**Background**

Builders of small automation machines (feeders, pick-and-place heads, indexing tables) need a 100 W AC servo motor with cables. It replaces larger motors on axes that start and stop all day. We are a small-motor factory. Our line has no skilled fitters, so nothing may be shimmed or matched by hand. A new tool must pay for itself within a year.

**Goals**

- 0.32 N m continuous at 3000 rpm, 0.95 N m peak and 5000 rpm top speed, from a separate drive on 200 V mains.
- Rotor inertia of at most 0.06 kg cm², and even turning at low speed.
- Position feedback of 2500 pulses a turn, sent as RS-485 serial data from a 5 V supply.
- 20,000 h bearing life at 3000 rpm with 68 N radial, 18 mm in front of the flange face, and 58 N axial either way.
- 100,000 motors a year at a factory cost of €45 or less.

**Constraints**

- Machine face: 40 mm square flange, 30 h7 pilot 3 mm high, and two M4 socket screws on a 46 mm circle, on one diagonal, put in from behind.
- Shaft: 8 h6, ending 25 mm from the flange face, with a 3 x 3 x 12 key centred at 18 mm and an M3 end thread.
- At most 105 mm behind the flange face. Three sides stay within the flange's square. The fourth, where the leads leave, may rise 36 mm from the axis, leads aside.
- At most 0.6 kg with leads.
- IP65, except the shaft passage and the plugs.
- Air up to 40 °C, on an aluminium plate at least 250 mm square and 6 mm thick.
- Windings withstand 1500 V AC to earth (IEC 60034-1).
- A 50 N pull on either lead must not reach an electrical joint.
- Plugs: Mini Universal MATE-N-LOK, four ways for power and six for feedback.

---

## What 100 W behind a 40 mm flange asks

0.32 N m at 314 rad/s is 100 W. Three sides must stay inside the flange, so the body is 38 mm square and everything electrical leaves through the fourth.

The side load acts 23.4 mm ahead of the front bearing's middle, and the bearings stand 57.4 mm apart. The front one carries 68 x 80.8 / 57.4 = 96 N and the rear one 28 N. The shaft bends most at the front bearing: 68 x 23.4 / 50.3 = 32 MPa in an 8 mm section. Tripled for the notch at its shoulder that is 96 MPa, against a fatigue strength near 250 MPa for C45 steel.

## A light rotor inside a wound ring

An outer rotor gives torque at a larger radius. But its magnets need a steel ring behind them. In this body the ring would run at about 16 mm, and one only 20 mm long and 2 mm thick weighs 32 g and makes 0.08 kg cm², over the limit before any magnet is added. So the rotor turns inside.

It has eight poles of neodymium magnet, 2.3 mm thick, 20 mm across and bound with 0.1 mm glass tape. Magnets give 0.023 kg cm², core and shaft about 0.017, and the rest brings it to about 0.043.

The stator has twelve teeth, 35 mm outside and 21 mm in the bore, which leaves a 0.4 mm gap over the tape. Stamped as a whole ring, it would have slot openings of 0.86 mm, too narrow for a winding needle. Wider openings would worsen cogging. I split it into twelve T-shaped segments, wind each from outside and close the ring afterwards. A rib on one edge of each yoke enters its neighbour's groove.

Each tooth has 56 turns of 0.265 mm wire, and four coils in series make a phase. I estimate 0.3 N m an ampere, still to be tested. That means 1.07 A continuous and 3.2 A at peak, so the drive is set for 1.1 and 3.3 A. At 5000 rpm the motor generates 0.3 / √3 x 524 = 91 V between lines, before the winding's own drop.

Twelve slots and eight poles cog every 15 degrees. The magnets therefore lie in two rows 7.5 degrees apart, so that one row's pull opposes the other's. Both core packs use the same lamination, with one pack turned over, so a second die is not needed.

## Getting the heat out

A phase has 6.4 ohms cold, so the copper loses 3 x 1.07² x 6.4 = 22 W, and about 30 W at 120 °C. The body's sides are about 0.014 m². At 10 W/m²K they alone would run some 210 K above the air. The heat has to go through the flange into the machine plate.

The wound ring is cast in epoxy under vacuum, which fills the air between the wires. The warmed frame is then shrunk on with 0.06 mm of grip. Aluminium outgrows steel by about 0.03 mm at 120 °C, so half the grip remains. A lug on the casing enters between two ribs in the frame and puts the phase terminals under their window.

For insulation, each coil side is wrapped in its own 0.125 mm PET film, so at least two films part neighbouring phases. Moulded insulators cover the ends of each tooth.

## One casting for flange and body

An extruded body with a screwed-on front plate needs cheaper tools. But its screws belong in the corners, and two of those hold the mounting screws. It also adds a joint to the heat path and to the bearings' alignment.

At this volume a die-cast A380 frame serves the cost aim better than milling from solid. One holding bores the bearing and stator seats, and the pilot is turned true to that bore. Two corners are relieved to give the M4 heads and their key room. The reliefs stop at 52.4 mm, which leaves metal for the rear shield's M3 threads.

## Bearings that pass through the stator

The rotor goes in from behind with its front bearing already on. A 608 is 22 mm across and would not pass the 21 mm bore. A 698 is 19 mm and does. It floats against a wave washer of 25 N.

The rear bearing, a 626, is the fixed one because its outer ring can be clamped before the motor is closed. A steel retainer does this with three M2 screws, and a shoulder and circlip hold the inner ring. An inward thrust adds to the washer: 58 + 25 = 83 N. With 28 N radial the equivalent load is about 142 N. A catalogue rating of 2.34 kN then gives (2340 / 142)³ x 10⁶ / (60 x 3000), about 25,000 h.

## Reading 2500 pulses across a moving gap

A glass disc with 2500 lines at the 8.3 mm track radius has a pitch of 0.021 mm. The usable gap falls with the square of the pitch, to about 0.05 mm, and the rear bearing's end play is about 0.1 mm. I use 625 lines at 0.083 mm and interpolate four times. I estimate that gaps of 0.1 to 0.8 mm then work.

The nominal gap is 0.4 mm. A shoulder on the shaft sets it, without shims. The disc's bore is 10.3 mm on a 10 mm hub, so it can be centred on the turning shaft under a camera before its adhesive is cured.

## Keeping water out and pull off the wires

O-rings seal the shield and the encoder cover. A silicone gasket seals the power cap, and rubber grommets seal both leads. Rubber alone would let a pulled lead creep, so a crimped metal part on each jacket takes the pull on hard faces. The power lead has a hexagon ring in a cradle of its cap. The encoder lead has an oblong flange let into the cover's hood.

## Tools for 100,000 a year

- **Castings:** frame and shield, with draft in their cast hollows and machining on the fits, joints and holes.
- **Stampings:** laminations of 0.5 mm M400-50A. The field reaches 333 Hz at top speed. Sheet this thick means fewer stampings but loses more in the iron than thinner sheet, and that loss must still be added to the copper's. Dimples lock each pack in the die. The bearing retainer is blanked from strip.
- **Film and boards:** PET slot liners, cut flat and folded hot, and two etched FR4 circuit boards.
- **Mouldings:** insulators, encoder base, cover and both caps in PBT-GF30 V0. Only the cover needs slides, for the hood's throat and slanted face.
- **Turned parts:** a C45 shaft with ground journals and a 6061-T6 hub.
- **Pressed rubber:** NBR grommets and the silicone gasket.
- **Bought:** bearings, magnets, seals, the detector with its slit plate aligned, connectors and fasteners.

## Closing it, and opening it again

The cased stator goes into the frame first. The earth tag is screwed on, and the phase wires come through the window and are soldered 5 mm inside the open end. The rotor follows with the rear shield on it, then four M3 screws and the power cap. The encoder is built up on the shield in the open. Its wires have a spare turn, so the board is plugged in with the cover 35 mm off. A board change uses the same slack, but the LED's two legs must be unsoldered first.

## Check against the brief

- **Continuous torque:** winding temperature to be worked out, then tested in 40 °C air on the specified plate.
- **Peak torque:** to be tested. The teeth run near 1.8 T, the edge of saturation, and so does the yoke at the joints, because more steel would take copper room. Before release the torque at 3.3 A must be calculated from the field, and the teeth and yoke widened if it falls short.
- **5000 rpm:** 91 V and some 17 V across the hot resistance stay under the drive's 200 V. The inductive drop must be worked out, and running tested.
- **Inertia:** met, about 0.043 kg cm² of the 0.06 allowed.
- **Even turning:** to be tested.
- **2500 pulses, RS-485, 5 V:** 625 lines and the interpolator give the pulses. The counter and the RS-485 driver have yet to be placed on the board, and the gap range is to be tested.
- **Bearing life:** met for fatigue by calculation, about 25,000 h at the rear against 20,000. The front one, at about 100 N and rated 2.24 kN, passes 50,000 h. Grease life at running heat has yet to be worked out.
- **Machine face, shaft and plugs:** met as drawn: 40 mm flange, 30 h7 pilot, M4 holes on 46 mm, 8 h6 shaft 25 mm out, plugs of four and six ways.
- **Size:** met, 92 mm long of 105 and 32.5 mm from axis to cap of 36. The body is 38 mm square, inside the flange's 40.
- **Mass:** met on an estimate of 0.5 kg, against 0.6.
- **IP65, 1500 V and 50 N lead pull:** to be tested.
- **No shimming or matching by hand:** open. Parts go together unmatched, but the disc is set and centred under a camera, and a fixture must do that without a skilled fitter.
- **Cost and tool payback:** not costed, which needs quotes before release. Die casting, the shared rotor lamination and 0.5 mm sheet serve them.

Two weak spots remain. The shrink fit stretches the frame by 0.06 / 35, about 120 MPa on average and more at its 1.5 mm flats, against a yield near 160 MPa. A third more at the flats reaches it. That stress must be found for the tightest fit, and the flats thickened if they yield, before heat cycling. The encoder hub seats on a ring only 0.2 mm wide, so that shoulder must be free of burrs.

design.py (build123d, millimetres) builds the pieces and their assembly, and ends with product, the parts list, where each made piece names the folder of its shop programs. Its other words: bodies: what moves as one, the first standing still; joins: how the copies of a body hold; joints: a tree, each at 0 in the pose drawn; cables: drawn only; order: each copy with the way it comes from, and how far; show: about six seconds of the product at work; stands: false if it is held, hung or bolted down; mounted: what a wall, door or bench holds; in_place: wound, tied or threaded where it sits; carries: the load of its use; yearly: how many are made in a year; spec: the ratings, loads, sizes and flows of such a product; drives: what moves each axis; tools: tool points with their payload. Part 1 of 2:

FILE: design.py
"""AC servo motor, 100 W, 3000 rpm, 40 mm flange, with an optical encoder and flying leads.

Pieces on the shaft's axis are drawn with z along it toward the encoder and y up. Names that end in _Z are depths behind the flange face.
"""
from math import cos, radians, sin, sqrt, tan

from build123d import *


# Mounting face: standard 40 mm servo flange, pilot 30 h7, two M4 screws on PCD 46
FLANGE, FLANGE_T, FLANGE_R = 40, 6, 4
PILOT_D, PILOT_H = 30, 3
MOUNT_PCD, MOUNT_HOLE = 46, 4.3
PILOT_RECESS_R, PILOT_RECESS_W, PILOT_RECESS_H = 11.7, 3, 2.2
LEAD_IN = 0.3
DRAFT, MOULD_DRAFT, CORE_DRAFT = 1, 0.7, 4

# Frame
BODY, BODY_R, FRAME_L = 38, 2.5, 63
RELIEF_R, RELIEF_SEAT_R, RELIEF_FLARE = 3.9, 3.6, 4
RELIEF_BLEND_Z, RELIEF_END_Z, RELIEF_END_R = 7.8, 52.4, 1
GROOVE_Y, GROOVE_W, GROOVE_H, GROOVE_SLOPE = 10.2, 2.4, 0.9, 25
GROOVE_START_Z, GROOVE_END_Z = 9, 60
WELL_Z, WELL_R, BORE_DRAFT, FRONT_BOSS_R = 3.5, 16.4, 0.8, 11.8  # cast room round the front bearing
TURNS_D, TURNS_Z = 34, 9  # room for the front end turns
CLOCK_R, CLOCK_W, CLOCK_L, CLOCK_PLAY, CLOCK_RIB_T, CLOCK_RIB_Z = 14.3, 3, 3.4, 0.15, 1.6, 7.5  # a lug on the stator enters between two ribs
WINDOW_X, WINDOW_Z, WINDOW_W, WINDOW_L, WINDOW_R = 1.5, 57.3, 10, 4.2, 1.5  # way in for the phase wires
STATOR_GRIP = 0.06  # the frame is warmed and shrunk onto the cased stator; half of this is left at 120 C
EARTH_X, EARTH_Z, EARTH_BOSS_D, EARTH_BOSS_H = -6.6, 58.6, 5, 1  # beside the window
TAG_T, TAG_HOLE_AT, TAG_ANGLE, LOCK_D, LOCK_T, EARTH_SCREW_L = 0.3, 4.6, 255, 4.5, 0.3, 4
TIE_PCD, TIE_L, TIE_THREAD, TIE_DRILLED = 45, 10, 6.2, 7.4  # the shield's screws, their depths
M2_CLOSE, M2_CLEAR, M3_CLEAR = 2.2, 2.4, 3.4
PITCH = {2: 0.4, 3: 0.5}

# Bearings 698 and 626 (bore, outside, width, inner ring), wave washer and lip seal
FRONT_BEARING, REAR_BEARING = (8, 19, 6, 11.5), (6, 19, 6, 10.2)
FRONT_BEARING_Z, REAR_BEARING_Z = 2.4, 59.8
SEAT_PLAY, JOURNAL_GRIP = 0.01, 0.005  # H7 seats, k5 journals
WAVE_OD, WAVE_ID, WAVE_T, WAVE_H = 18.6, 15.3, 0.25, 1
SEAL_D, SEAL_W, SEAL_Z, SEAL_GRIP, PASSAGE_D = 15, 3, 0.2, 0.2, 14
CLIP_T, CLIP_GROOVE_D, CLIP_GROOVE_W = 0.7, 5.7, 0.8  # DIN 471 for a 6 mm shaft
RETAINER_D, RETAINER_BORE, RETAINER_T, RETAINER_PCD, RETAINER_SCREW_L = 29.6, 12, 2.28, 24.4, 12
RETAINER_FLAT_Y = 8.5  # keeps 2 mm of air to the phase posts

# Stator: twelve wound segments, cased in resin before they go into the frame
SLOTS, STATOR_D, STATOR_BORE, CORE_Z = 12, 35, 21, 13
SHEET_T, LAYERS = 0.5, 72
CORE_L = SHEET_T * LAYERS
TOOTH_W, TIP_W, TIP_X, SLOT_IN_X, SLOT_OUT_X, ROOT_R = 3, 4.6, 10.8, 11.4, 15.3, 0.25
RIB_AT, RIB_R, RIB_PLAY = 16.7, 0.3, 0.03
DIMPLE_D, DIMPLE_H, DIMPLE_GRIP, DIMPLE_TOOTH_X, DIMPLE_YOKE_Y = 0.9, 0.25, 0.02, 12.6, 2.2  # the die presses each sheet's dimples into the next
PEG_X, PEG_HOLE, PEG_D, PEG_L, EAR_PLAY = 16.3, 1, 0.9, 1.4, 0.04
LINER_T, LINER_LAP, LINER_PLAY = 0.125, 1.5, 0.02  # the film laps the insulators at both ends, and itself over the coil
FLAP_UNDER = 1.1  # in films: the long flap lies so far under the short one
SADDLE_R, CHEEK_H, CHEEK_T, CHEEK_WIDTHS = 0.6, 3.5, 0.85, (5.4, 7.4)
SADDLE_H = LINER_LAP + SADDLE_R
CHEEK_OUT_R, TERMINAL_OUT_R, PILLAR_W, PILLAR_H = 16.8, 17.2, 2.2, 4.7
TURNS, WIRE_D, COIL_PLAY = 56, 0.265, 0.02  # 0.314 over its grade 2 enamel: layers of 11, 11, 11, 11, 9, 5 and 3 would fit
COIL_IN_X, COIL_OUT_X, COIL_CORE_W = SLOT_IN_X + LINER_T, SLOT_OUT_X - LINER_T, TOOTH_W + 2 * LINER_T
TERMINAL_X, TERMINAL_Y, TERMINAL_D, TERMINAL_L, TERMINAL_SUNK, TERMINAL_HOLE, WRAP_TURNS = 16.05, 2, 0.5, 4.5, 1.8, 0.7, 3
RING_BOARD_D, RING_BOARD_BORE, RING_BOARD_T, VENT_D = 34.2, 22, 1, 1
RING_BOARD_Z = CORE_Z + CORE_L + PILLAR_H
POST_R, POST_ANGLES, POST_HOLE, POST_D, POST_HEAD_D, POST_HEAD_T, POST_H = 12.4, (67, 83, 99), 1.2, 1, 1.5, 0.3, 3.6
RESIN_SKIN, RESIN_REAR, RESIN_NOSE, SLOT_KEY_W = 0.4, 6.8, (12.3, 16.3), 0.8

# Rotor: eight poles in two offset rows under glass tape, 0.4 air gap
POLES, ROW_SKEW = 8, 7.5
ROTOR_CORE_D, ROTOR_BORE, ROTOR_RIB_W, ROTOR_RIB_H = 15.4, 8.96, 0.8, 1
ROTOR_FLAT, ROTOR_DIMPLE_R = 4.1, 6.1  # the poles lie half the skew off the flat, and one pack goes on turned over
MAGNET_D, MAGNET_ARC, MAGNET_L, TAPE_T = 20, 38, CORE_L / 2 - 0.1, 0.1

# Shaft: 8 h6 with a DIN 6885 key and an M3 end thread
SHAFT_D, SHAFT_OUT, SHAFT_CHAMFER = 8, 25, 0.5
KEY_W, KEY_L, KEY_Z, KEY_ANGLE = 3, 12, -18, 170
KEYWAY_W, KEYWAY_H = 2.98, 1.8  # P9
END_THREAD, END_DRILLED = 6, 8
COLLAR_D, KNURL_D, KNURL_END_Z = 10.5, 9, 50
STUB_D, STUB_END_Z = 4.98, 86.5

# Rear shield
SHIELD_T = 5
SPIGOT_D, SPIGOT_H, SPIGOT_IN_R = 34.96, 3, 15.2
RING_CORD, RING_SQUEEZED, RING_GROOVE_W, RING_GROOVE_AT = 1, 0.8, 1.3, 1.55  # O-rings
SHIELD_RING_D, COVER_RING_D = 33, 32
SHIELD_WELL_H, REAR_BOSS_R, SHIELD_RIB_W = 2.5, 11.2, 4.6
PAD_D, PAD_H, SHIELD_BORE, SINK_D = 32, 1.5, 12.4, 4.5  # seat of the encoder and pilot of its cover

# Encoder: 625 lines, interpolated four times to 2500 pulses a turn
# At their pitch of 0.083 the collimated light keeps half its contrast or more over gaps of 0.1 to 0.8, which covers the sizes' scatter and the bearing's end play.
LINES, DISC_GAP = 625, 0.4
BASE_Z = FRAME_L + SHIELD_T + PAD_H
BASE_D, BASE_H, BASE_WALL, BASE_LIP_D, BASE_LIP_H, BASE_BORE = 30.4, 11.1, 1.4, 12.2, 1.2, 8.4
CRUSH_R, CRUSH = 0.5, 0.02  # three ribs on the lip centre the base in the shield
BASE_PCD, BASE_POST_D, BASE_SCREW_L = 25.6, 4.4, 16
DOWEL_R, DOWEL_ANGLES, DOWEL_D, DOWEL_HOLE, DOWEL_H, DOWEL_BOSS_D = 13.4, (115, 290), 1.2, 1.25, 1.5, 2.6
TRACK_R, LED_D, LED_RIM_D, LED_CAN_H, LED_LENS_D, LED_H, LED_LIFT = 8.3, 4.7, 5.4, 3.9, 4, 5.2, 1  # TO-46 can with a lens
LED_LEG, LED_PITCH, LED_LEG_Y, LED_HOLE, LED_SEAT_D, LED_SEAT_H, LED_PLAY = 0.45, 2.54, 12.4, 0.9, 7.4, 2.5, 0.1
HUB_D, HUB_BORE, HUB_L, HUB_FLANGE_D, HUB_FLANGE_T, HUB_RELIEF_W, HUB_RELIEF_H = 10, 5, 10, 12.4, 1.5, 0.6, 0.2
SET_SCREW_D, SET_SCREW_L, SET_SCREW_AT = 2, 2.5, 7.7
DISC_D, DISC_BORE, DISC_T = 20, 10.3, 1  # the bore's play lets the disc be centred on the turning shaft
DETECTOR_W, DETECTOR_T, SLIT_W, SLIT_T = 4, 1, 3.4, 0.3
BOARD_D, BOARD_BORE, BOARD_T = 31, 11.5, 1.2
BOARD_Z = BASE_Z + BASE_H
HUB_Z = BOARD_Z - DETECTOR_T - SLIT_T - DISC_GAP - DISC_T - HUB_FLANGE_T  # the shaft's shoulder, which sets the gap
SOCKET_SIZE, SOCKET_MOUTH, SOCKET_GRIP, SOCKET_PITCH, SOCKET_LEG_Y, SOCKET_LEG, SOCKET_HOLE = (8, 5.5, 3.5), (6.8, 2.9, 2.2), 1.1, 1.25, -1.7, 0.3, 0.5  # Molex PicoBlade, five ways
SOCKET_R, SOCKET_ANGLE, LOOP_R, LOOP_Z = 10.8, 55, 11.8, 86.3  # it faces along the board's rim, and its wires take a spare turn round the hub

# Encoder cover with its hood
COVER_Z = FRAME_L + SHIELD_T
COVER, COVER_L, COVER_EAR_L, COVER_WALL = 37.6, 24, 22, 1.8
COVER_CROWN_R, COVER_CONE_R, COVER_RELIEF_R, COVER_EDGE_R, COVER_BLEND_R = 14.5, 18.3, 3.1, 0.8, 0.5
COVER_SCREW_AT, COVER_SCREW_L = (10.2, 16.6), 25  # length
NOTCH_Y, NOTCH_W, NOTCH_L, NOTCH_H = 9, 5.4, 2.3, 0.7
COVER_BORE, COVER_RECESS_D = 32.3, 34.8
GUARD_D, GUARD_BORE, GUARD_Z = 12.7, 11, 82.6  # keeps the wires off the hub
HOOD_W, HOOD_FRONT_Y, HOOD_REAR_Y, HOOD_PEAK_L, HOOD_SLOPE = 20.4, 21.6, 25.5, 17.2, 26
HOOD_FACE_L = HOOD_PEAK_L / cos(radians(HOOD_SLOPE))
THROAT_FROM, THROAT_TO, THROAT_W, THROAT_GAP, THROAT_POST_L = 4, 15.7, 16, 8.4, 7.2
POCKET_Y, POCKET_W, POCKET_FLARE, POCKET_FLARE_H = 19, 9.6, 6, 4
TONGUE_END, TONGUE_SKIN, TONGUE_SQUEEZE = 2.4, 0.8, 0.25
OUTLET_AT, OUTLET_D, OUTLET_SCREW_Y, OUTLET_SCREW_L = 10, 7, 7, 9.5  # screws' length
PILOT_HOLE_D, PILOT_HOLE_H = 1.8, 7
LID_T, LID_REAR_LEAN, LID_SEAM, LID_RIM = 3.4, 30, 0.15, 0.55
BOOT_T, BOOT_SQUEEZED, BOOT_INSET = 0.8, 0.65, 0.8
BOOT_COLLAR_D, BOOT_COLLAR_H, BOOT_TAPER = 9, 1.5, 12
ANCHOR_SIZE, ANCHOR_PLAY, PIP_AT, PIP_D = (12.6, 10.8, 1), 0.1, 5.5, 1.2  # the lead's crimp flange lies between the hood and two pips of the cap

# Power cap, drawn upright about the middle between its screws
CAP_Z, CAP_FRONT, CAP_REAR, CAP_W, CAP_H = 51.9, 10.6, -13.7, 21.8, 12.6
CAP_SIDE_DRAFT, CAP_KNEE_H, CAP_RIDGE_X, CAP_EDGE_R = 4, 6.2, -6.1, 0.5
CAP_SCREW_Y, CAP_POCKET_W, CAP_SEAT_H, CAP_SCREW_L = 8.3, 5.4, 4.4, 8  # screws' length
CAP_WALL, CAP_BAR_X, CAP_BAR_T = 1.5, -10.2, 1.1
CRADLE_X, CRADLE_WALL, CRADLE_PLAY = 4.6, 1.1, 0.18  # the cap's pocket for the lead's hexagon ring
GASKET_T, GASKET_SQUEEZED, GASKET_LIP = 1, 0.85, 0.2
GASKET_COLLAR_T, GASKET_COLLAR_H = 0.6, 1.5
GROMMET_W, GROMMET_H, GROMMET_L, GROMMET_RIM, GROMMET_SQUEEZE = 8.8, 6.2, 3, 0.8, 0.2

# Leads and plugs: Mini Universal MATE-N-LOK
POWER_LEAD_D, ENCODER_LEAD_D, POWER_WIRE_D, SIGNAL_WIRE_D = 7, 6.5, 1.6, 1
FERRULE_L, FERRULE_T, FERRULE_AF, FERRULE_BITE, JACKET_OVER, CORE_R, PHASE_BEND_R = 3, 0.7, 8.4, 0.2, 0.5, 1.6, 6.5
PLUG_PITCH, PLUG_RIM, PLUG_BODY_L, PLUG_SILO_L, PLUG_SILO_W = 4.2, 0.7, 13.5, 10.5, 3.7
PLUG_CAVITY_D, PLUG_NECK_D, PIN_D, PIN_BARREL_AT = 2.8, 2, 1.4, 6
LATCH_W, LATCH_T, LATCH_GAP = 4, 1.3, 1.4
SLEEVE_L, SLEEVE_NECK_L, SLEEVE_T = 21, 9, 0.6

UP = (Align.CENTER, Align.CENTER, Align.MIN)
DOWN = (Align.CENTER, Align.CENTER, Align.MAX)
HOOD_FACE = Plane((0, HOOD_FRONT_Y, 0), x_dir=(0, sin(radians(HOOD_SLOPE)), cos(radians(HOOD_SLOPE))), z_dir=(0, cos(radians(HOOD_SLOPE)), -sin(radians(HOOD_SLOPE))))
HOOD_PEAK_Y = HOOD_FRONT_Y + HOOD_PEAK_L * tan(radians(HOOD_SLOPE))
HOOD_ROOF = Plane((0, HOOD_REAR_Y, COVER_L), z_dir=(0, COVER_L - HOOD_PEAK_L, HOOD_PEAK_Y - HOOD_REAR_Y))


def slope(degrees):
    return tan(radians(degrees))


def polar(radius, degrees):
    return radius * cos(radians(degrees)), radius * sin(radians(degrees))


def turned(x, y, degrees):
    return x * cos(radians(degrees)) - y * sin(radians(degrees)), x * sin(radians(degrees)) + y * cos(radians(degrees))


MOUNT_HOLES = [polar(MOUNT_PCD / 2, a) for a in (45, 225)]
TIE_HOLES = [polar(TIE_PCD / 2, a) for a in range(45, 360, 90)]
COVER_HOLES = [turned(*COVER_SCREW_AT, a) for a in range(0, 360, 90)]
RETAINER_HOLES = [polar(RETAINER_PCD / 2, a) for a in range(30, 360, 120)]
BASE_HOLES = [polar(BASE_PCD / 2, a) for a in (0, 180)]
OUTLET_HOLES = [(OUTLET_AT, side * OUTLET_SCREW_Y) for side in (1, -1)]
CAP_HOLES = [(0, side * CAP_SCREW_Y) for side in (1, -1)]
LED_HOLES = [(side * LED_PITCH / 2, -LED_LEG_Y) for side in (1, -1)]
DOWELS = [polar(DOWEL_R, a) for a in DOWEL_ANGLES]
PIPS = [(OUTLET_AT + side * PIP_AT, 0) for side in (1, -1)]
SOCKET_LEGS = [((k - 2) * SOCKET_PITCH, SOCKET_LEG_Y) for k in range(5)]
SOCKET_HOLES = [turned(SOCKET_R - x, -y, SOCKET_ANGLE) for x, y in SOCKET_LEGS]
POST_HOLES = [polar(POST_R, a) for a in POST_ANGLES]
SEGMENT_ANGLES = [90 + k * 360 / SLOTS for k in range(SLOTS)]
TERMINALS = [(TERMINAL_X, side * TERMINAL_Y) for side in (-1, 1)]
TERMINAL_HOLES = [turned(*at, a) for a in SEGMENT_ANGLES for at in TERMINALS]
VENTS = [polar(POST_R, a + 180 / SLOTS) for a in SEGMENT_ANGLES[1:-2]]
STATOR_DIMPLES = [(DIMPLE_TOOTH_X, 0), (PEG_X, DIMPLE_YOKE_Y), (PEG_X, -DIMPLE_YOKE_Y)]
ROTOR_DIMPLES = [polar(ROTOR_DIMPLE_R, a) for a in range(45, 360, 90)]
SET_SCREW_ANGLES = (90, 180)


def half_section(*points):
    """A closed outline of (radius, z) points, ready to revolve about z."""
    with BuildSketch(Plane.XZ) as section:
        with BuildLine():
            Polyline(*points, close=True)
        make_face()
    return section.sketch


def corner_relief(centre, radius, flare=0):
    """A round-bottomed notch that opens toward the corner between +x and +y."""
    reach = 10
    ends = [Vector(centre) + Vector(polar(radius, a)) for a in (180 + flare, 225, 270 - flare)]
    with BuildSketch() as notch:
        with BuildLine():
            ThreePointArc(*ends)
            Polyline(ends[2], ends[2] + Vector(polar(reach, -flare)), Vector(centre) + Vector(reach, reach), ends[0] + Vector(polar(reach, 90 + flare)), ends[0])
        make_face()
    return notch.sketch


# ---------------------------------------------------------------- housing


def frame_relief():
    """Room for a mounting screw and its key along one corner of the frame."""
    with BuildPart() as relief:
        for z, radius in ((FLANGE_T, RELIEF_SEAT_R), (RELIEF_BLEND_Z, RELIEF_R), (FRAME_L, RELIEF_R)):
            with BuildSketch(Plane.XY.offset(z)):
                add(corner_relief(MOUNT_HOLES[0], radius, RELIEF_FLARE))
        loft(ruled=True)
        end_wall = Plane((*MOUNT_HOLES[0], RELIEF_END_Z), z_dir=(-slope(CORE_DRAFT), -slope(CORE_DRAFT), 1))
        split(bisect_by=end_wall, keep=Keep.BOTTOM)
        fillet(relief.faces().sort_by(Axis.Z)[-1].edges(), RELIEF_END_R)
    return relief.part


def frame_top(z, x=0):
    """A plane on the frame's top face, z behind the flange face."""
    return Plane((x, BODY / 2, z), x_dir=(1, 0, 0), z_dir=(0, 1, 0))


def frame_window():
    with BuildPart() as window:
        with BuildSketch(frame_top(WINDOW_Z, WINDOW_X)):
            RectangleRounded(WINDOW_W, WINDOW_L, WINDOW_R)
        extrude(amount=-4, taper=CORE_DRAFT)
    return window.part


def frame_shell():
    """The frame's outside, before its bores and holes."""
    with BuildPart() as shell:
        with BuildSketch():
            RectangleRounded(FLANGE, FLANGE, FLANGE_R)
        extrude(amount=FLANGE_T)
        with BuildSketch(Plane.XY.offset(FLANGE_T)):
            RectangleRounded(BODY, BODY, BODY_R)
        extrude(amount=FRAME_L - FLANGE_T)
        with PolarLocations(0, 2):
            add(frame_relief(), mode=Mode.SUBTRACT)
        for side in (1, -1):
            with BuildSketch(Plane((side * BODY / 2, 0, (GROOVE_START_Z + GROOVE_END_Z) / 2), x_dir=(0, 0, 1), z_dir=(side, 0, 0))):
                with Locations((0, GROOVE_Y), (0, -GROOVE_Y)):
                    Rectangle(GROOVE_END_Z - GROOVE_START_Z, GROOVE_W)
            extrude(amount=-GROOVE_H, taper=GROOVE_SLOPE, mode=Mode.SUBTRACT)
        with BuildSketch(frame_top(EARTH_Z, EARTH_X)):
            Circle(EARTH_BOSS_D / 2)
        extrude(amount=EARTH_BOSS_H, taper=2 * CORE_DRAFT)
    return shell.part


def frame_well(end):
    """The cast ring-shaped room round the front bearing's boss, as (radius, z) from the boss outward and up the wall to that depth."""
    boss_end = FRONT_BEARING_Z + FRONT_BEARING[2]
    foot = FRONT_BOSS_R + (boss_end - WELL_Z) * slope(CORE_DRAFT)
    return [(FRONT_BOSS_R, boss_end), (foot, WELL_Z), (WELL_R, WELL_Z), (WELL_R + (end - WELL_Z) * slope(BORE_DRAFT), end)]


def frame_ribs():
    """Two ribs across the cast room; the stator's lug between them puts its posts under the window."""
    with BuildPart() as ribs:
        with BuildSketch(Plane.XY.offset(CLOCK_RIB_Z)):
            with Locations(*[(side * (CLOCK_W / 2 + CLOCK_PLAY + CLOCK_RIB_T / 2), -CLOCK_R) for side in (1, -1)]):
                Rectangle(CLOCK_RIB_T, WELL_R - FRONT_BOSS_R + 2)
        extrude(amount=WELL_Z - CLOCK_RIB_Z, taper=-CORE_DRAFT)
    return ribs.part


def pilot_recess():
    half, lean = PILOT_RECESS_W / 2, PILOT_RECESS_H * slope(2 * CORE_DRAFT)
    floor = PILOT_RECESS_H - PILOT_H
    return [(PILOT_RECESS_R - half, -PILOT_H), (PILOT_RECESS_R - half + lean, floor), (PILOT_RECESS_R + half - lean, floor), (PILOT_RECESS_R + half, -PILOT_H)]


def make_frame():
    seat, seat_floor, boss_end = (FRONT_BEARING[1] + SEAT_PLAY) / 2, FRONT_BEARING_Z - WAVE_H, FRONT_BEARING_Z + FRONT_BEARING[2]
    grip, stator_end = (STATOR_D - STATOR_GRIP) / 2, CORE_Z + CORE_L + RESIN_REAR
    with BuildPart() as frame:
        add(frame_shell())
        Cylinder(PILOT_D / 2, PILOT_H, align=DOWN)
        chamfer(frame.edges().group_by(Axis.Z)[0], LEAD_IN)
        revolve(half_section(*pilot_recess()), Axis.Z, mode=Mode.SUBTRACT)
        # seal seat, bearing seat and stator seat, each with its lead-in and shoulder
        revolve(half_section(
            (0, -PILOT_H), (SEAL_D / 2 + LEAD_IN, -PILOT_H), (SEAL_D / 2, LEAD_IN - PILOT_H), (SEAL_D / 2, SEAL_Z), (PASSAGE_D / 2, SEAL_Z),
            (PASSAGE_D / 2, seat_floor), (seat, seat_floor), (seat, boss_end - LEAD_IN), (seat + LEAD_IN, boss_end), *frame_well(TURNS_Z),
            (TURNS_D / 2, TURNS_Z), (TURNS_D / 2, CORE_Z), (grip, CORE_Z), (grip, stator_end), (STATOR_D / 2, stator_end + LEAD_IN),
            (STATOR_D / 2, FRAME_L - 2 * LEAD_IN), (STATOR_D / 2 + LEAD_IN, FRAME_L), (0, FRAME_L)), Axis.Z, mode=Mode.SUBTRACT)
        add(frame_ribs())
        add(frame_window(), mode=Mode.SUBTRACT)
        with Locations(*MOUNT_HOLES):
            Cylinder(MOUNT_HOLE / 2, FLANGE_T, align=UP, mode=Mode.SUBTRACT)
        with Locations(*[(x, y, FRAME_L) for x, y in TIE_HOLES]):
            Cylinder(3 / 2, TIE_THREAD, align=DOWN, mode=Mode.SUBTRACT)
            Cylinder((3 - PITCH[3]) / 2, TIE_DRILLED, align=DOWN, mode=Mode.SUBTRACT)
        # M2 through the top wall for the power cap and the earth tag
        with BuildSketch(frame_top(CAP_Z)):
            with Locations((CAP_SCREW_Y, 0), (-CAP_SCREW_Y, 0), (EARTH_X, CAP_Z - EARTH_Z)):
                Circle(2 / 2)
        extrude(amount=6, both=True, mode=Mode.SUBTRACT)
    return frame.part


def shield_well():
    """The three cast pockets between the shield's spigot and its bearing boss; the ribs between them take the retainer's screws."""
    depth = SPIGOT_H + SHIELD_WELL_H + 1
    lean = depth * slope(CORE_DRAFT)
    with BuildPart() as well:
        with Locations((0, 0, SHIELD_WELL_H)):
            Cone(SPIGOT_IN_R, SPIGOT_IN_R - lean, depth, align=DOWN)
            Cone(REAR_BOSS_R, REAR_BOSS_R + lean, depth, align=DOWN, mode=Mode.SUBTRACT)
        for x, y in RETAINER_HOLES:
            with BuildSketch(Plane((0, 0, SHIELD_WELL_H), x_dir=(y, -x, 0), z_dir=(x, y, 0))):
                Trapezoid(SHIELD_RIB_W + 2 * lean, depth, 90 - CORE_DRAFT, align=(Align.CENTER, Align.MIN))
            extrude(amount=BODY / 2, mode=Mode.SUBTRACT)
    return well.part


def make_rear_shield():
    """Its bearing stands 0.2 proud of the spigot's end, so that the retainer always clamps the ring."""
    spigot, root, seat = SPIGOT_D / 2, STATOR_D / 2 - RING_SQUEEZED, (REAR_BEARING[1] + SEAT_PLAY) / 2
    groove = [-RING_GROOVE_AT - RING_GROOVE_W / 2, -RING_GROOVE_AT + RING_GROOVE_W / 2]
    shoulder, top = REAR_BEARING_Z + REAR_BEARING[2] - FRAME_L, SHIELD_T + PAD_H
    with BuildPart() as shield:
        with BuildSketch():
            RectangleRounded(BODY, BODY, BODY_R)
        extrude(amount=SHIELD_T, taper=2 * DRAFT)
        revolve(half_section(
            (0, -SPIGOT_H), (spigot - LEAD_IN, -SPIGOT_H), (spigot, LEAD_IN - SPIGOT_H), (spigot, groove[0]), (root, groove[0]), (root, groove[1]), (spigot, groove[1]),
            (spigot, 0), (PAD_D / 2, 0), (PAD_D / 2, top - LEAD_IN), (PAD_D / 2 - LEAD_IN, top), (0, top)), Axis.Z)
        add(shield_well(), mode=Mode.SUBTRACT)
        revolve(half_section(
            (0, -SPIGOT_H), (seat + LEAD_IN, -SPIGOT_H), (seat, LEAD_IN - SPIGOT_H), (seat, shoulder),
            (SHIELD_BORE / 2, shoulder), (SHIELD_BORE / 2, top - LEAD_IN), (SHIELD_BORE / 2 + LEAD_IN, top), (0, top)), Axis.Z, mode=Mode.SUBTRACT)
        with Locations(*TIE_HOLES):
            Cylinder(M3_CLEAR / 2, top, align=UP, mode=Mode.SUBTRACT)
        with Locations(*COVER_HOLES, *BASE_HOLES):
            Cylinder(2 / 2, top, align=UP, mode=Mode.SUBTRACT)
        with Locations(*[(x, y, top) for x, y in RETAINER_HOLES]):
            CounterSinkHole(M2_CLEAR / 2, SINK_D / 2, counter_sink_angle=90)
    return shield.part


def retainer_outline():
    with BuildSketch() as outline:
        Circle(RETAINER_D / 2)
        with Locations((0, RETAINER_FLAT_Y)):
            Rectangle(RETAINER_D, RETAINER_D, align=(Align.CENTER, Align.MIN), mode=Mode.SUBTRACT)
        fillet(outline.vertices().group_by(Axis.Y)[-1], RETAINER_T)
    return outline.sketch


def make_bearing_retainer():
    with BuildPart() as retainer:
        extrude(retainer_outline(), amount=RETAINER_T)
        Hole(RETAINER_BORE / 2)
        with Locations(*RETAINER_HOLES):
            Hole(2 / 2)
    return retainer.part


# ---------------------------------------------------------------- stator (x points outward along a tooth)


def segment_outline():
    """One T-shaped segment: a rib on one edge of its yoke enters the groove of its neighbour."""
    half = 180 / SLOTS
    tip = (sqrt((STATOR_BORE / 2) ** 2 - (TIP_W / 2) ** 2), TIP_W / 2)
    side = [tip, (TIP_X, TIP_W / 2), (SLOT_IN_X, TOOTH_W / 2), (SLOT_OUT_X, TOOTH_W / 2), (SLOT_OUT_X, SLOT_OUT_X * slope(half)), polar(STATOR_D / 2, half)]
    other = [(x, -y) for x, y in side]
    with BuildSketch() as outline:
        with BuildLine():
            Polyline(*side)
            ThreePointArc(side[-1], (STATOR_D / 2, 0), other[-1])
            Polyline(*other)
            ThreePointArc(other[0], (STATOR_BORE / 2, 0), side[0])
        make_face()
        fillet([v for v in outline.vertices() if abs(v.X - SLOT_OUT_X) < 0.01 and abs(v.Y) < TOOTH_W], ROOT_R)
        with Locations(polar(RIB_AT, half)):
            Circle(RIB_R)
        with Locations(polar(RIB_AT, -half)):
            Circle(RIB_R + RIB_PLAY, mode=Mode.SUBTRACT)
    return outline.sketch


def interlocked(outline, dimples):
    """A lamination with half-sheared dimples: a peg above and a pit below."""
    with BuildPart() as sheet:
        extrude(outline, amount=SHEET_T, dir=(0, 0, 1))
        with Locations(*dimples):
            Cylinder((DIMPLE_D + DIMPLE_GRIP) / 2, SHEET_T + DIMPLE_H, align=UP)
            Cylinder(DIMPLE_D / 2, DIMPLE_H, align=UP, mode=Mode.SUBTRACT)
    return sheet.part


def make_stator_lamination():
    with BuildPart() as lamination:
        add(interlocked(segment_outline(), STATOR_DIMPLES))
        with Locations((PEG_X, 0)):
            Hole(PEG_HOLE / 2)
    return lamination.part


def insulator(outside):
    """A saddle as wide as the tooth between two cheeks, which the liners lap. Two ears behind the tooth's shoe and a peg in the yoke locate it."""
    inner, ear, shoe = SLOT_IN_X - CHEEK_T, CHEEK_WIDTHS[0] / 2, TIP_W / 2 + EAR_PLAY
    with BuildPart() as body:
        with BuildSketch():
            with Locations((SLOT_OUT_X, 0)):
                Rectangle(outside, CHEEK_WIDTHS[1], align=(Align.MIN, Align.CENTER))
            Circle(outside, mode=Mode.INTERSECT)
            with Locations((SLOT_IN_X, 0)):
                Rectangle(CHEEK_T, CHEEK_WIDTHS[0], align=(Align.MAX, Align.CENTER))
        extrude(amount=CHEEK_H, taper=MOULD_DRAFT)
        with BuildSketch(Plane.XY.offset(CHEEK_H)):
            with Locations((SLOT_OUT_X + CHEEK_H * slope(MOULD_DRAFT), 0)):
                Rectangle(CHEEK_T, PILLAR_W, align=(Align.MIN, Align.CENTER))
        extrude(amount=PILLAR_H - CHEEK_H)
        with BuildSketch(Plane.YZ.offset(SLOT_IN_X - CHEEK_T / 2)) as saddle:
            Rectangle(TOOTH_W, SADDLE_H, align=(Align.CENTER, Align.MIN))
            fillet(saddle.vertices().group_by(Axis.Y)[-1], SADDLE_R)
        extrude(amount=SLOT_OUT_X - SLOT_IN_X + CHEEK_T)
        with BuildSketch():
            Polygon((SLOT_IN_X, TOOTH_W / 2 + LEAD_IN), (SLOT_IN_X, ear), (inner, ear), (inner, shoe), (TIP_X + EAR_PLAY, shoe), align=None)
            mirror(about=Plane.XZ)
        extrude(amount=PEG_L, dir=(0, 0, -1))
        with Locations((PEG_X, 0)):
            Cylinder(PEG_D / 2, PEG_L, align=DOWN)
    return body.part


def make_tooth_insulator():
    return insulator(CHEEK_OUT_R)


def dimple_room():
    """Room for the dimples of a pack's last sheet."""
    with BuildPart() as room:
        with BuildSketch():
            with Locations(STATOR_DIMPLES[0]):
                Circle(DIMPLE_D / 2 + 0.1)
            with Locations(*[(x + DIMPLE_D / 2, y) for x, y in STATOR_DIMPLES[1:]]):
                SlotCenterToCenter(DIMPLE_D, DIMPLE_D + 0.2)
        extrude(amount=DIMPLE_H + 0.1)
    return room.part


def make_terminal_insulator():
    """The rear one: its thicker cheek is moulded round the coil's two pins."""
    with BuildPart() as body:
        add(insulator(TERMINAL_OUT_R))
        add(dimple_room(), mode=Mode.SUBTRACT)
        with Locations(*[(x, y, CHEEK_H) for x, y in TERMINALS]):
            Cylinder(TERMINAL_D / 2, TERMINAL_SUNK, align=DOWN, mode=Mode.SUBTRACT)
    return body.part


def make_terminal_pin():
    with BuildPart() as pin:
        Cylinder(TERMINAL_D / 2, TERMINAL_L, align=UP)
        chamfer(pin.edges().group_by(Axis.Z)[-1], TERMINAL_D / 5)
    return pin.part


def slot_side(x, films):
    """The y at x of a face that lies so many films inside the middle of the slot."""
    return x * slope(180 / SLOTS) - (LINER_PLAY + films * LINER_T) / cos(radians(180 / SLOTS))


def liner_path(inset):
    """A face of the liner, so many films inside its outer one: from the short flap round the coil to the end of the long flap, which lies under it."""
    x0, x1, back = SLOT_IN_X + inset * LINER_T, SLOT_OUT_X - inset * LINER_T, TOOTH_W / 2 + inset * LINER_T
    tip, tuck = COIL_IN_X + 2 * LINER_T + LINER_LAP, COIL_IN_X + 2 * LINER_T
    return [(tip, slot_side(tip, inset)), (x0, slot_side(x0, inset)), (x0, back), (x1, back), (x1, slot_side(x1, inset + FLAP_UNDER)), (tuck, slot_side(tuck, inset + FLAP_UNDER))]


def make_slot_liner():
    """It closes right round one side of a coil, so that at least two films part two phases. Its flaps stand open while the tooth is wound, and are then folded shut."""
    outer, inner = liner_path(0), liner_path(1)
    with BuildPart() as liner:
        with BuildSketch() as film:
            with BuildLine():
                Polyline(*outer, *reversed(inner), close=True)
            make_face()
            for path, radius in ((inner, LINER_T), (outer, 2 * LINER_T)):
                fillet([film.vertices().sort_by_distance((*corner, 0))[0] for corner in path[1:-1]], radius)
        extrude(amount=CORE_L / 2 + LINER_LAP, both=True)
    return liner.part


def coil_envelope(play):
    """A winding as one solid, deeper toward the yoke"""
    with BuildPart() as envelope:
        for x in (COIL_IN_X + play, COIL_OUT_X - play):
            build = slot_side(x, FLAP_UNDER + 1) - COIL_CORE_W / 2
            with BuildSketch(Plane.YZ.offset(x)):
                RectangleRounded(COIL_CORE_W + 2 * build, CORE_L + 2 * (SADDLE_H + build), SADDLE_R + build)
        loft()
    return envelope.part


def coil_ends():
    """The wire's two ends, led over the cheek and wrapped round the pins."""
    with BuildPart() as ends:
        with Locations(*[(x, y, CORE_L / 2 + CHEEK_H) for x, y in TERMINALS]):
            Cylinder(TERMINAL_D / 2 + WIRE_D, WRAP_TURNS * WIRE_D, align=UP)
            Box(TERMINAL_X - COIL_OUT_X + WIRE_D, WIRE_D, WIRE_D, align=(Align.MAX, Align.CENTER, Align.MIN))
    return ends.part


def make_coil():
    with BuildPart() as coil:
        add(coil_envelope(COIL_PLAY))
        with BuildSketch(Plane.YZ):
            RectangleRounded(COIL_CORE_W, CORE_L + 2 * SADDLE_H, SADDLE_R)
        extrude(amount=STATOR_D / 2, mode=Mode.SUBTRACT)
        fillet(coil.faces().sort_by(Axis.X)[-1].edges(), LINER_T)
        add(coil_ends())
        with Locations(*TERMINALS):
            Hole(TERMINAL_D / 2)
    return coil.part


def make_connection_board():
    """The holes over the slots let resin through and air out."""
    with BuildPart() as board:
        with BuildSketch():
            Circle(RING_BOARD_D / 2)
            Circle(RING_BOARD_BORE / 2, mode=Mode.SUBTRACT)
            for holes, diameter in ((TERMINAL_HOLES, TERMINAL_HOLE), (POST_HOLES, POST_HOLE), (VENTS, VENT_D)):
                with Locations(*holes):
                    Circle(diameter / 2, mode=Mode.SUBTRACT)
        extrude(amount=RING_BOARD_T)
    return board.part


def make_phase_post():
    """A turret terminal; z = 0 is the board's top."""
    post, head, foot = POST_D / 2, POST_HEAD_D / 2, -RING_BOARD_T - LEAD_IN
    with BuildPart() as terminal:
        revolve(half_section(
            (0, foot), (post, foot), (post, 0), (head, 0), (head, POST_HEAD_T), (post, POST_HEAD_T),
            (post, POST_H - POST_HEAD_T), (head, POST_H - POST_HEAD_T), (head, POST_H), (0, POST_H)), Axis.Z)
    return terminal.part


def make_stator_resin():
    """Cast under vacuum in a shut mould round a mandrel, with only the three posts left bare."""
    bore, end, front = STATOR_BORE / 2, CORE_L / 2, TURNS_D / 2 - 0.1
    step, nose = -end - CHEEK_H - RESIN_SKIN, -end - PILLAR_H - RESIN_SKIN
    with BuildPart() as wound:
        add(coil_envelope(-2 * LINER_T))
        add(coil_ends())
        with Locations((0, 0, end)):
            add(make_terminal_insulator())
        with Locations(Pos(0, 0, -end) * Rot(180, 0, 0)):
            add(make_tooth_insulator())
        with Locations(*[(x, y, end + CHEEK_H - TERMINAL_SUNK) for x, y in TERMINALS]):
            Cylinder(TERMINAL_D / 2, TERMINAL_L, align=UP)
        with Locations(*[(x, y, end) for x, y in STATOR_DIMPLES[1:]]):
            Cylinder(DIMPLE_D / 2 + DIMPLE_GRIP, DIMPLE_H, align=UP)
    with BuildPart() as resin:
        revolve(half_section(
            (bore, -end), (bore, step), (RESIN_NOSE[0], step), (RESIN_NOSE[0] + LEAD_IN, nose), (RESIN_NOSE[1], nose), (RESIN_NOSE[1], step), (front, step), (front, -end)), Axis.Z)
        revolve(half_section((bore, end), (STATOR_D / 2, end), (STATOR_D / 2, end + RESIN_REAR), (bore, end + RESIN_REAR)), Axis.Z)
        with BuildSketch(Plane.XY.offset(nose)):
            with Locations((0, -CLOCK_R)):
                RectangleRounded(CLOCK_W, CLOCK_W, 2 * LEAD_IN)
        extrude(amount=-CLOCK_L, taper=CORE_DRAFT)
        with PolarLocations((bore + SLOT_IN_X) / 2 + LINER_T, SLOTS, start_angle=180 / SLOTS):
            Box(SLOT_IN_X - bore, SLOT_KEY_W, CORE_L)
        with PolarLocations(0, SLOTS):
            add(wound.part, mode=Mode.SUBTRACT)
        with BuildSketch():
            RegularPolygon(SLOT_OUT_X + LINER_PLAY, SLOTS, major_radius=False, rotation=180 / SLOTS)
            RegularPolygon(SLOT_IN_X - LINER_PLAY, SLOTS, major_radius=False, rotation=180 / SLOTS, mode=Mode.SUBTRACT)
        extrude(amount=end + LINER_LAP, both=True, mode=Mode.SUBTRACT)
        with BuildSketch(Plane.XY.offset(end + PILLAR_H)):
            Circle(RING_BOARD_D / 2)
            Circle(RING_BOARD_BORE / 2, mode=Mode.SUBTRACT)
        extrude(amount=RING_BOARD_T, mode=Mode.SUBTRACT)
        with Locations(*[(x, y, end + PILLAR_H + RING_BOARD_T) for x, y in POST_HOLES]):
            add(make_phase_post(), mode=Mode.SUBTRACT)
    return resin.part


# ---------------------------------------------------------------- rotor


def make_shaft():
    out, collar, knurl, journal, stub = SHAFT_D / 2, COLLAR_D / 2, KNURL_D / 2, REAR_BEARING[0] / 2, STUB_D / 2
    shoulder, clip, grip = FRONT_BEARING_Z + FRONT_BEARING[2], REAR_BEARING_Z + REAR_BEARING[2], JOURNAL_GRIP / 2
    with BuildPart() as shaft:
        revolve(half_section(
            (0, -SHAFT_OUT), (out - SHAFT_CHAMFER, -SHAFT_OUT), (out, SHAFT_CHAMFER - SHAFT_OUT), (out, FRONT_BEARING_Z - WAVE_H),
            (out + grip, FRONT_BEARING_Z), (out + grip, shoulder), (collar, shoulder), (collar, CORE_Z),
            (knurl, CORE_Z), (knurl, KNURL_END_Z), (out, KNURL_END_Z + 1), (out, REAR_BEARING_Z), (journal + grip, REAR_BEARING_Z),
            (journal + grip, clip), (CLIP_GROOVE_D / 2, clip), (CLIP_GROOVE_D / 2, clip + CLIP_GROOVE_W), (journal, clip + CLIP_GROOVE_W),
            (journal, HUB_Z - LEAD_IN / 2), (journal - LEAD_IN / 2, HUB_Z), (stub, HUB_Z), (stub, STUB_END_Z - LEAD_IN), (stub - LEAD_IN, STUB_END_Z), (0, STUB_END_Z)), Axis.Z)
        with BuildSketch(Plane((out, 0, KEY_Z), x_dir=(0, 0, 1), z_dir=(1, 0, 0))):
            SlotOverall(KEY_L, KEYWAY_W)
        extrude(amount=-KEYWAY_H, mode=Mode.SUBTRACT)
        with Locations((ROTOR_FLAT, 0, CORE_Z)):
            Box(KNURL_D, KNURL_D, REAR_BEARING_Z - CORE_Z, align=(Align.MIN, Align.CENTER, Align.MIN), mode=Mode.SUBTRACT)
        with Locations((0, 0, -SHAFT_OUT)):
            Cylinder(3 / 2, END_THREAD, align=UP, mode=Mode.SUBTRACT)
            Cylinder((3 - PITCH[3]) / 2, END_DRILLED, align=UP, mode=Mode.SUBTRACT)
    return shaft.part


def rotor_outline():
    """A round core with a rib between each pair of magnets."""
    with BuildSketch() as outline:
        Circle(ROTOR_CORE_D / 2)
        with PolarLocations(ROTOR_CORE_D / 2, POLES, start_angle=180 / POLES + ROW_SKEW / 2):
            RectangleRounded(2 * ROTOR_RIB_H, ROTOR_RIB_W, ROTOR_RIB_H / 4)
    return outline.sketch


def rotor_bore():
    with BuildSketch() as bore:
        Circle(ROTOR_BORE / 2)
        with Locations((ROTOR_FLAT, 0)):
            Rectangle(ROTOR_BORE, ROTOR_BORE, align=(Align.MIN, Align.CENTER), mode=Mode.SUBTRACT)
    return bore.sketch


def make_rotor_lamination():
    with BuildPart() as lamination:
        add(interlocked(rotor_outline(), ROTOR_DIMPLES))
        extrude(rotor_bore(), amount=SHEET_T, mode=Mode.SUBTRACT)
    return lamination.part


def make_magnet():
    with BuildPart() as magnet:
        with BuildSketch(Plane.XZ.rotated((0, 0, -MAGNET_ARC / 2))):
            with Locations((ROTOR_CORE_D / 2, 0)):
                Rectangle((MAGNET_D - ROTOR_CORE_D) / 2, MAGNET_L, align=(Align.MIN, Align.CENTER))
        revolve(axis=Axis.Z, revolution_arc=MAGNET_ARC)
    return magnet.part


def tube(outside, bore, length):
    with BuildPart() as ring:
        Cylinder(outside / 2, length, align=UP)
        Hole(bore / 2)
    return ring.part


def make_rotor_tape():
    return tube(MAGNET_D + 2 * TAPE_T, MAGNET_D, CORE_L)


# ---------------------------------------------------------------- encoder


def make_encoder_base():
    """Floor, dust ring, screw posts, the board's dowels and the seat of the LED in one moulding."""
    with BuildPart() as base:
        with BuildSketch():
            Circle(BASE_D / 2)
        extrude(amount=BASE_H, taper=MOULD_DRAFT)
        with BuildSketch(Plane.XY.offset(BASE_H)):
            Circle(BASE_D / 2 - BASE_WALL)
            with PolarLocations((BASE_PCD + BASE_POST_D) / 2, len(BASE_HOLES)):
                SlotOverall(2 * BASE_POST_D, BASE_POST_D, mode=Mode.SUBTRACT)
            with Locations(*[Rot(0, 0, a) * Pos(DOWEL_R + DOWEL_BOSS_D / 2, 0) for a in DOWEL_ANGLES]):
                SlotOverall(2 * DOWEL_BOSS_D, DOWEL_BOSS_D, mode=Mode.SUBTRACT)
        extrude(amount=BASE_WALL - BASE_H, taper=MOULD_DRAFT, mode=Mode.SUBTRACT)
        with Locations(*[(x, y, BASE_H) for x, y in DOWELS]):
            Cylinder(DOWEL_D / 2, DOWEL_H, align=UP)
        chamfer(base.edges().group_by(Axis.Z)[-1], LEAD_IN)
        # the LED's rim stands on a ledge, square to the disc
        for bore, height in ((LED_D - 2 * LEAD_IN, LED_LIFT), (LED_RIM_D + LED_PLAY, LED_SEAT_H)):
            with BuildSketch(Plane.XY.offset(BASE_WALL)):
                with Locations((0, -TRACK_R)):
                    Circle(LED_SEAT_D / 2)
                    Circle(bore / 2, mode=Mode.SUBTRACT)
                    Rectangle(LED_PITCH + 2 * LED_LEG, LED_SEAT_D, align=(Align.CENTER, Align.MAX), mode=Mode.SUBTRACT)
            extrude(amount=height)
        with BuildSketch():
            Circle(BASE_LIP_D / 2)
            with PolarLocations(SHIELD_BORE / 2 + CRUSH - CRUSH_R, 3, start_angle=90):
                Circle(CRUSH_R)
        extrude(amount=-BASE_LIP_H)
        Hole(BASE_BORE / 2)
        with Locations(*BASE_HOLES):
            Cone(M2_CLOSE / 2, M2_CLOSE / 2 + BASE_H * slope(MOULD_DRAFT), BASE_H, align=UP, mode=Mode.SUBTRACT)
    return base.part


def make_encoder_hub():
    """A relief at the root of the flange lets the disc lie flat."""
    bore, boss, root, relief = HUB_BORE / 2, HUB_D / 2, HUB_D / 2 - HUB_RELIEF_H, HUB_FLANGE_T + HUB_RELIEF_W
    with BuildPart() as hub:
        revolve(half_section(
            (bore, LEAD_IN / 2), (bore + LEAD_IN / 2, 0), (HUB_FLANGE_D / 2, 0), (HUB_FLANGE_D / 2, HUB_FLANGE_T), (root, HUB_FLANGE_T), (root, relief), (boss, relief),
            (boss, HUB_L - LEAD_IN), (boss - LEAD_IN, HUB_L), (bore, HUB_L)), Axis.Z)
        with Locations(*[Pos(0, 0, SET_SCREW_AT) * Rot(0, 0, a) * Rot(0, 90, 0) for a in SET_SCREW_ANGLES]):
            Cylinder(SET_SCREW_D / 2, HUB_D, align=UP, mode=Mode.SUBTRACT)
    return hub.part


def make_encoder_disc():
    return tube(DISC_D, DISC_BORE, DISC_T)


def make_encoder_board():
    with BuildPart() as board:
        with BuildSketch():
            Circle(BOARD_D / 2)
            Circle(BOARD_BORE / 2, mode=Mode.SUBTRACT)
            for holes, diameter in ((BASE_HOLES, M2_CLOSE), (DOWELS, DOWEL_HOLE), (LED_HOLES, LED_HOLE), (SOCKET_HOLES, SOCKET_HOLE)):
                with Locations(*holes):
                    Circle(diameter / 2, mode=Mode.SUBTRACT)
        extrude(amount=BOARD_T)
    return board.part


def make_infrared_led():
    """A point source under a collimating lens; its legs are formed to lie on the base's floor and rise through the board."""
    reach, rise = LED_LEG_Y - TRACK_R, BASE_H - BASE_WALL + BOARD_T + 0.8
    with BuildPart() as led:
        with Locations((0, 0, LED_LIFT)):
            Cylinder(LED_LENS_D / 2, LED_H, align=UP)
            fillet(led.edges().group_by(Axis.Z)[-1], LED_LENS_D / 2 - 0.1)
            Cylinder(LED_D / 2, LED_CAN_H, align=UP)
            Cylinder(LED_RIM_D / 2, LED_LEG, align=UP)
        with Locations((LED_PITCH / 2, 0), (-LED_PITCH / 2, 0)):
            Box(LED_LEG, LED_LEG, LED_LIFT, align=UP)
            Box(LED_LEG, reach, LED_LEG, align=(Align.CENTER, Align.MAX, Align.MIN))
            with Locations((0, -reach)):
                Box(LED_LEG, LED_LEG, rise, align=UP)
    return led.part


def make_detector():
    with BuildPart() as detector:
        Box(DETECTOR_W, DETECTOR_W, DETECTOR_T, align=DOWN)
    return detector.part


def make_slit_plate():
    with BuildPart() as plate:
        Box(SLIT_W, SLIT_W, SLIT_T, align=DOWN)
    return plate.part


def make_board_socket():
    with BuildPart() as socket:
        Box(*SOCKET_SIZE, align=UP)
        with Locations((0, SOCKET_SIZE[1] / 2, SOCKET_SIZE[2] / 2)):
            Box(*SOCKET_MOUTH, align=(Align.CENTER, Align.MAX, Align.CENTER), mode=Mode.SUBTRACT)
        with Locations(*SOCKET_LEGS):
            Box(SOCKET_LEG, SOCKET_LEG, BOARD_T + 0.6, align=DOWN)
    return socket.part


def make_board_plug():
    with BuildPart() as plug:
        with Locations((0, SOCKET_SIZE[1] / 2, SOCKET_SIZE[2] / 2)):
            Box(*SOCKET_MOUTH, align=(Align.CENTER, Align.MAX, Align.CENTER))
            Box(SOCKET_SIZE[0], SOCKET_GRIP, SOCKET_MOUTH[2] + 0.6, align=(Align.CENTER, Align.MIN, Align.CENTER))
    return plug.part


# ---------------------------------------------------------------- cover and caps


def cover_room():
    """The inside of the encoder cover, with the recess for its O-ring and the guard round the hub."""
    bore, ear, end, tip = COVER_BORE / 2, COVER_EAR_L - COVER_WALL + 0.6, COVER_L - COVER_WALL, GUARD_Z - COVER_Z
    lean = (end - tip) * slope(MOULD_DRAFT)
    with BuildPart() as room:
        revolve(half_section(
            (0, 0), (COVER_RECESS_D / 2, 0), (COVER_RECESS_D / 2, RING_SQUEEZED), (bore, RING_SQUEEZED), (bore - ear * slope(MOULD_DRAFT), ear),
            (COVER_CROWN_R - 1, end), (GUARD_D / 2 + lean, end), (GUARD_D / 2, tip), (GUARD_BORE / 2, tip), (GUARD_BORE / 2 - lean, end), (0, end)), Axis.Z)
    return room.part


def cover_pins():
    """The four screw holes of the cover, wider at its mouth."""
    with BuildPart() as pins:
        with Locations(*COVER_HOLES):
            Cone(M2_CLOSE / 2 + COVER_EAR_L * slope(MOULD_DRAFT), M2_CLOSE / 2, COVER_EAR_L, align=UP)
    return pins.part

def cover_notches():
    with BuildPart() as notches:
        with BuildSketch():
            with PolarLocations(0, 4):
                with Locations((COVER / 2 - NOTCH_H + NOTCH_W / 2, NOTCH_Y)):
                    Rectangle(NOTCH_W, NOTCH_W)
        extrude(amount=NOTCH_L, taper=CORE_DRAFT)
    return notches.part


def hood_throat():
    """The lead's way down through the hood. The lead's crimp flange is let into the posts of the two cap screws."""
    top, post = HOOD_PEAK_Y, HOOD_FACE.from_local_coords((OUTLET_AT, 0, -PILOT_HOLE_H / 2)).Z
    with BuildPart() as throat:
        with BuildSketch(Plane((0, top, 0), x_dir=(0, 0, 1), z_dir=(0, 1, 0))):
            with Locations(((THROAT_FROM + THROAT_TO) / 2, 0)):
                RectangleRounded(THROAT_TO - THROAT_FROM, THROAT_W, 1)
            with Locations((post, THROAT_W / 2), (post, -THROAT_W / 2)):
                RectangleRounded(THROAT_POST_L, THROAT_W - THROAT_GAP, 1, mode=Mode.SUBTRACT)
        extrude(amount=COVER_BORE / 3 - top, taper=MOULD_DRAFT)
        with BuildSketch(HOOD_FACE):
            with Locations((OUTLET_AT, 0)):
                Rectangle(ANCHOR_SIZE[0], ANCHOR_SIZE[1] + 2 * ANCHOR_PLAY)
        extrude(amount=-ANCHOR_SIZE[2])
    return throat.part


def pocket_section(grow=0):
    """The pocket under the hood's roof, seen along the axis and grown by so much; its flanks flare where it notches the hood's front wall."""
    floor, foot, half = POCKET_Y - grow, POCKET_W / 2 - POCKET_FLARE_H * slope(POCKET_FLARE) + grow, POCKET_W / 2 + grow
    with BuildSketch() as section:
        Polygon((foot, floor), (half, POCKET_Y + POCKET_FLARE_H), (half, HOOD_PEAK_Y), (-half, HOOD_PEAK_Y), (-half, POCKET_Y + POCKET_FLARE_H), (-foot, floor), align=None)
    return section.sketch


def hood_pocket():
    with BuildPart() as pocket:
        extrude(pocket_section(), amount=COVER_L - COVER_WALL, taper=MOULD_DRAFT)
        split(bisect_by=HOOD_ROOF.offset(-COVER_WALL), keep=Keep.BOTTOM)
    return pocket.part


def notch_tongue(grow, front, top):
    """What fills the notch, drawn on the hood's slanted face: the grommet dips through it, and a rigid tongue of the cap presses it on floor and flanks."""
    with BuildPart() as tongue:
        with BuildSketch(Plane.XY.offset(top)):
            with Locations(((front + TONGUE_END) / 2, 0)):
                Rectangle(TONGUE_END - front, HOOD_W)
        extrude(amount=-HOOD_FACE_L, taper=MOULD_DRAFT)
        extrude(HOOD_FACE.location.inverse() * pocket_section(grow), amount=HOOD_FACE_L, both=True, mode=Mode.INTERSECT)
    return tongue.part


def cover_skin():
    """The cover's outside: relieved corners, a crowned end and the slanted hood."""
    with BuildPart() as hood:
        with BuildSketch():
            Rectangle(HOOD_W, 2 * HOOD_REAR_Y, align=(Align.CENTER, Align.MIN))
        extrude(amount=COVER_L, taper=DRAFT)
        with BuildSketch(Plane.ZY):
            with BuildLine():
                Polyline((0, 0), (COVER_L, 0), (COVER_L, HOOD_REAR_Y), (HOOD_PEAK_L, HOOD_PEAK_Y), (0, HOOD_FRONT_Y), close=True)
            make_face()
        extrude(amount=HOOD_W, both=True, mode=Mode.INTERSECT)
        fillet([e for e in hood.edges() if e.center().Z > HOOD_PEAK_L + 1 and e.center().Y > 1], COVER_BLEND_R)
    with BuildPart() as skin:
        with BuildSketch() as outline:
            Rectangle(COVER, COVER)
            with PolarLocations(0, 4):
                add(corner_relief(TIE_HOLES[0], COVER_RELIEF_R), mode=Mode.SUBTRACT)
            fillet([v for v in outline.vertices() if max(abs(v.X), abs(v.Y)) > COVER / 2 - 0.01], COVER_EDGE_R)
        extrude(amount=COVER_L, taper=MOULD_DRAFT)
        revolve(half_section((0, 0), (COVER, 0), (COVER, COVER_EAR_L), (COVER_CONE_R, COVER_EAR_L), (COVER_CROWN_R, COVER_L), (0, COVER_L)), Axis.Z, mode=Mode.INTERSECT)
        fillet([e for e in skin.edges() if e.center().Z > COVER_EAR_L - 0.01 and not (e.geom_type == GeomType.CIRCLE and e.radius > COVER_CROWN_R - 1)], COVER_BLEND_R)
        add(hood.part)
        with Locations(*[(x, y, COVER_EAR_L) for x, y in COVER_HOLES]):
            Cone(2.2, 2.4, COVER_L - COVER_EAR_L, align=UP, mode=Mode.SUBTRACT)  # seats of the screw heads
    return skin.part


def cover_moulding():
    with BuildPart() as moulding:
        add(cover_skin())
        for hollow in (cover_room(), cover_pins(), cover_notches(), hood_throat(), hood_pocket()):
            add(hollow, mode=Mode.SUBTRACT)
    return moulding.part


def make_encoder_cover():
    with BuildPart() as cover:
        add(cover_moulding())
        with BuildSketch(HOOD_FACE):
            with Locations(*OUTLET_HOLES):
                Circle(PILOT_HOLE_D / 2)
        extrude(amount=-PILOT_HOLE_H, mode=Mode.SUBTRACT)
    return cover.part


def hood_outline(height, inset=0):
    """The outline of the hood's cap, so high above the slanted face."""
    front, rear = height * slope(HOOD_SLOPE) + inset, HOOD_FACE_L - height * slope(LID_REAR_LEAN) - inset
    with BuildSketch() as outline:
        with Locations(((front + rear) / 2, 0)):
            RectangleRounded(rear - front, HOOD_W - 0.4 - 2 * inset - 2 * height * slope(2 * DRAFT), CAP_EDGE_R)
    return outline.sketch


def make_encoder_cap():
    """Its rim hides the grommet's flange and leaves a fine seam."""
    floor = BOOT_SQUEEZED - LID_SEAM
    with BuildPart() as cap:
        for z in (0, LID_T):
            with BuildSketch(Plane.XY.offset(z)):
                add(hood_outline(LID_SEAM + z))
        loft()
        fillet(cap.edges().group_by(Axis.Z)[-1], LEAD_IN)
        extrude(hood_outline(LID_SEAM, LID_RIM), amount=floor, mode=Mode.SUBTRACT)
        with Locations((0, 0, -LID_SEAM)):
            add(notch_tongue(-TONGUE_SKIN, LID_RIM, BOOT_SQUEEZED))
        with Locations((OUTLET_AT, 0, floor)):
            Hole(OUTLET_D / 2)
            socket = BOOT_COLLAR_D / 2 - GROMMET_SQUEEZE  # this cone squeezes the grommet onto the lead
            Cone(socket, socket - (BOOT_COLLAR_H + LEAD_IN) * slope(BOOT_TAPER), BOOT_COLLAR_H + LEAD_IN, align=UP, mode=Mode.SUBTRACT)
        with Locations(*[(x, y, floor) for x, y in PIPS]):
            Cylinder(PIP_D / 2, BOOT_SQUEEZED, align=DOWN)
        with Locations(*OUTLET_HOLES):
            Hole(M2_CLEAR / 2)
    return cap.part


def make_encoder_grommet():
    with BuildPart() as grommet:
        extrude(hood_outline(0, BOOT_INSET), amount=BOOT_T)
        add(notch_tongue(TONGUE_SQUEEZE, BOOT_INSET, BOOT_T))
        add(notch_tongue(-TONGUE_SKIN, 0, BOOT_T), mode=Mode.SUBTRACT)
        with Locations((OUTLET_AT, 0, BOOT_T)):
            Cone(BOOT_COLLAR_D / 2, BOOT_COLLAR_D / 2 - BOOT_COLLAR_H * slope(BOOT_TAPER), BOOT_COLLAR_H, align=UP)
            Hole(ENCODER_LEAD_D / 2)
        with Locations(*PIPS):
            Hole(PIP_D / 2 + ANCHOR_PLAY)
        with Locations(*OUTLET_HOLES):
            Hole(M2_CLEAR / 2)
    return grommet.part


def cap_wedge(wall=0):
    """The power cap's chamfered block; with a wall, the block that lies so far inside it."""
    lean, top = slope(DRAFT), CAP_H - wall
    shift = wall * 0.4  # keeps the wall even along the chamfer
    with BuildPart() as wedge:
        with BuildSketch(Plane.XZ):
            with BuildLine():
                Polyline((CAP_REAR + wall, 0), (CAP_FRONT - wall, 0), (CAP_FRONT - wall - top * lean, top), (CAP_RIDGE_X + shift, top),
                         (CAP_REAR + wall + CAP_KNEE_H * lean, CAP_KNEE_H - shift), close=True)
            make_face()
        extrude(amount=CAP_W, both=True)
        with BuildSketch(Plane.YZ):
            Trapezoid(CAP_W - 2 * wall, top, 90 - CAP_SIDE_DRAFT, align=(Align.CENTER, Align.MIN))
        extrude(amount=CAP_W, both=True, mode=Mode.INTERSECT)
        fillet([e for e in wedge.edges() if e.center().Z > 0.01], CAP_EDGE_R)
    return wedge.part


def cap_pockets(width):
    """Outlines round the cap's two screws, open to the sides."""
    with BuildSketch() as pockets:
        with Locations(*[(x, y * (1 + width / 2 / CAP_SCREW_Y)) for x, y in CAP_HOLES]):
            SlotOverall(2 * width, width, rotation=90)
    return pockets.sketch
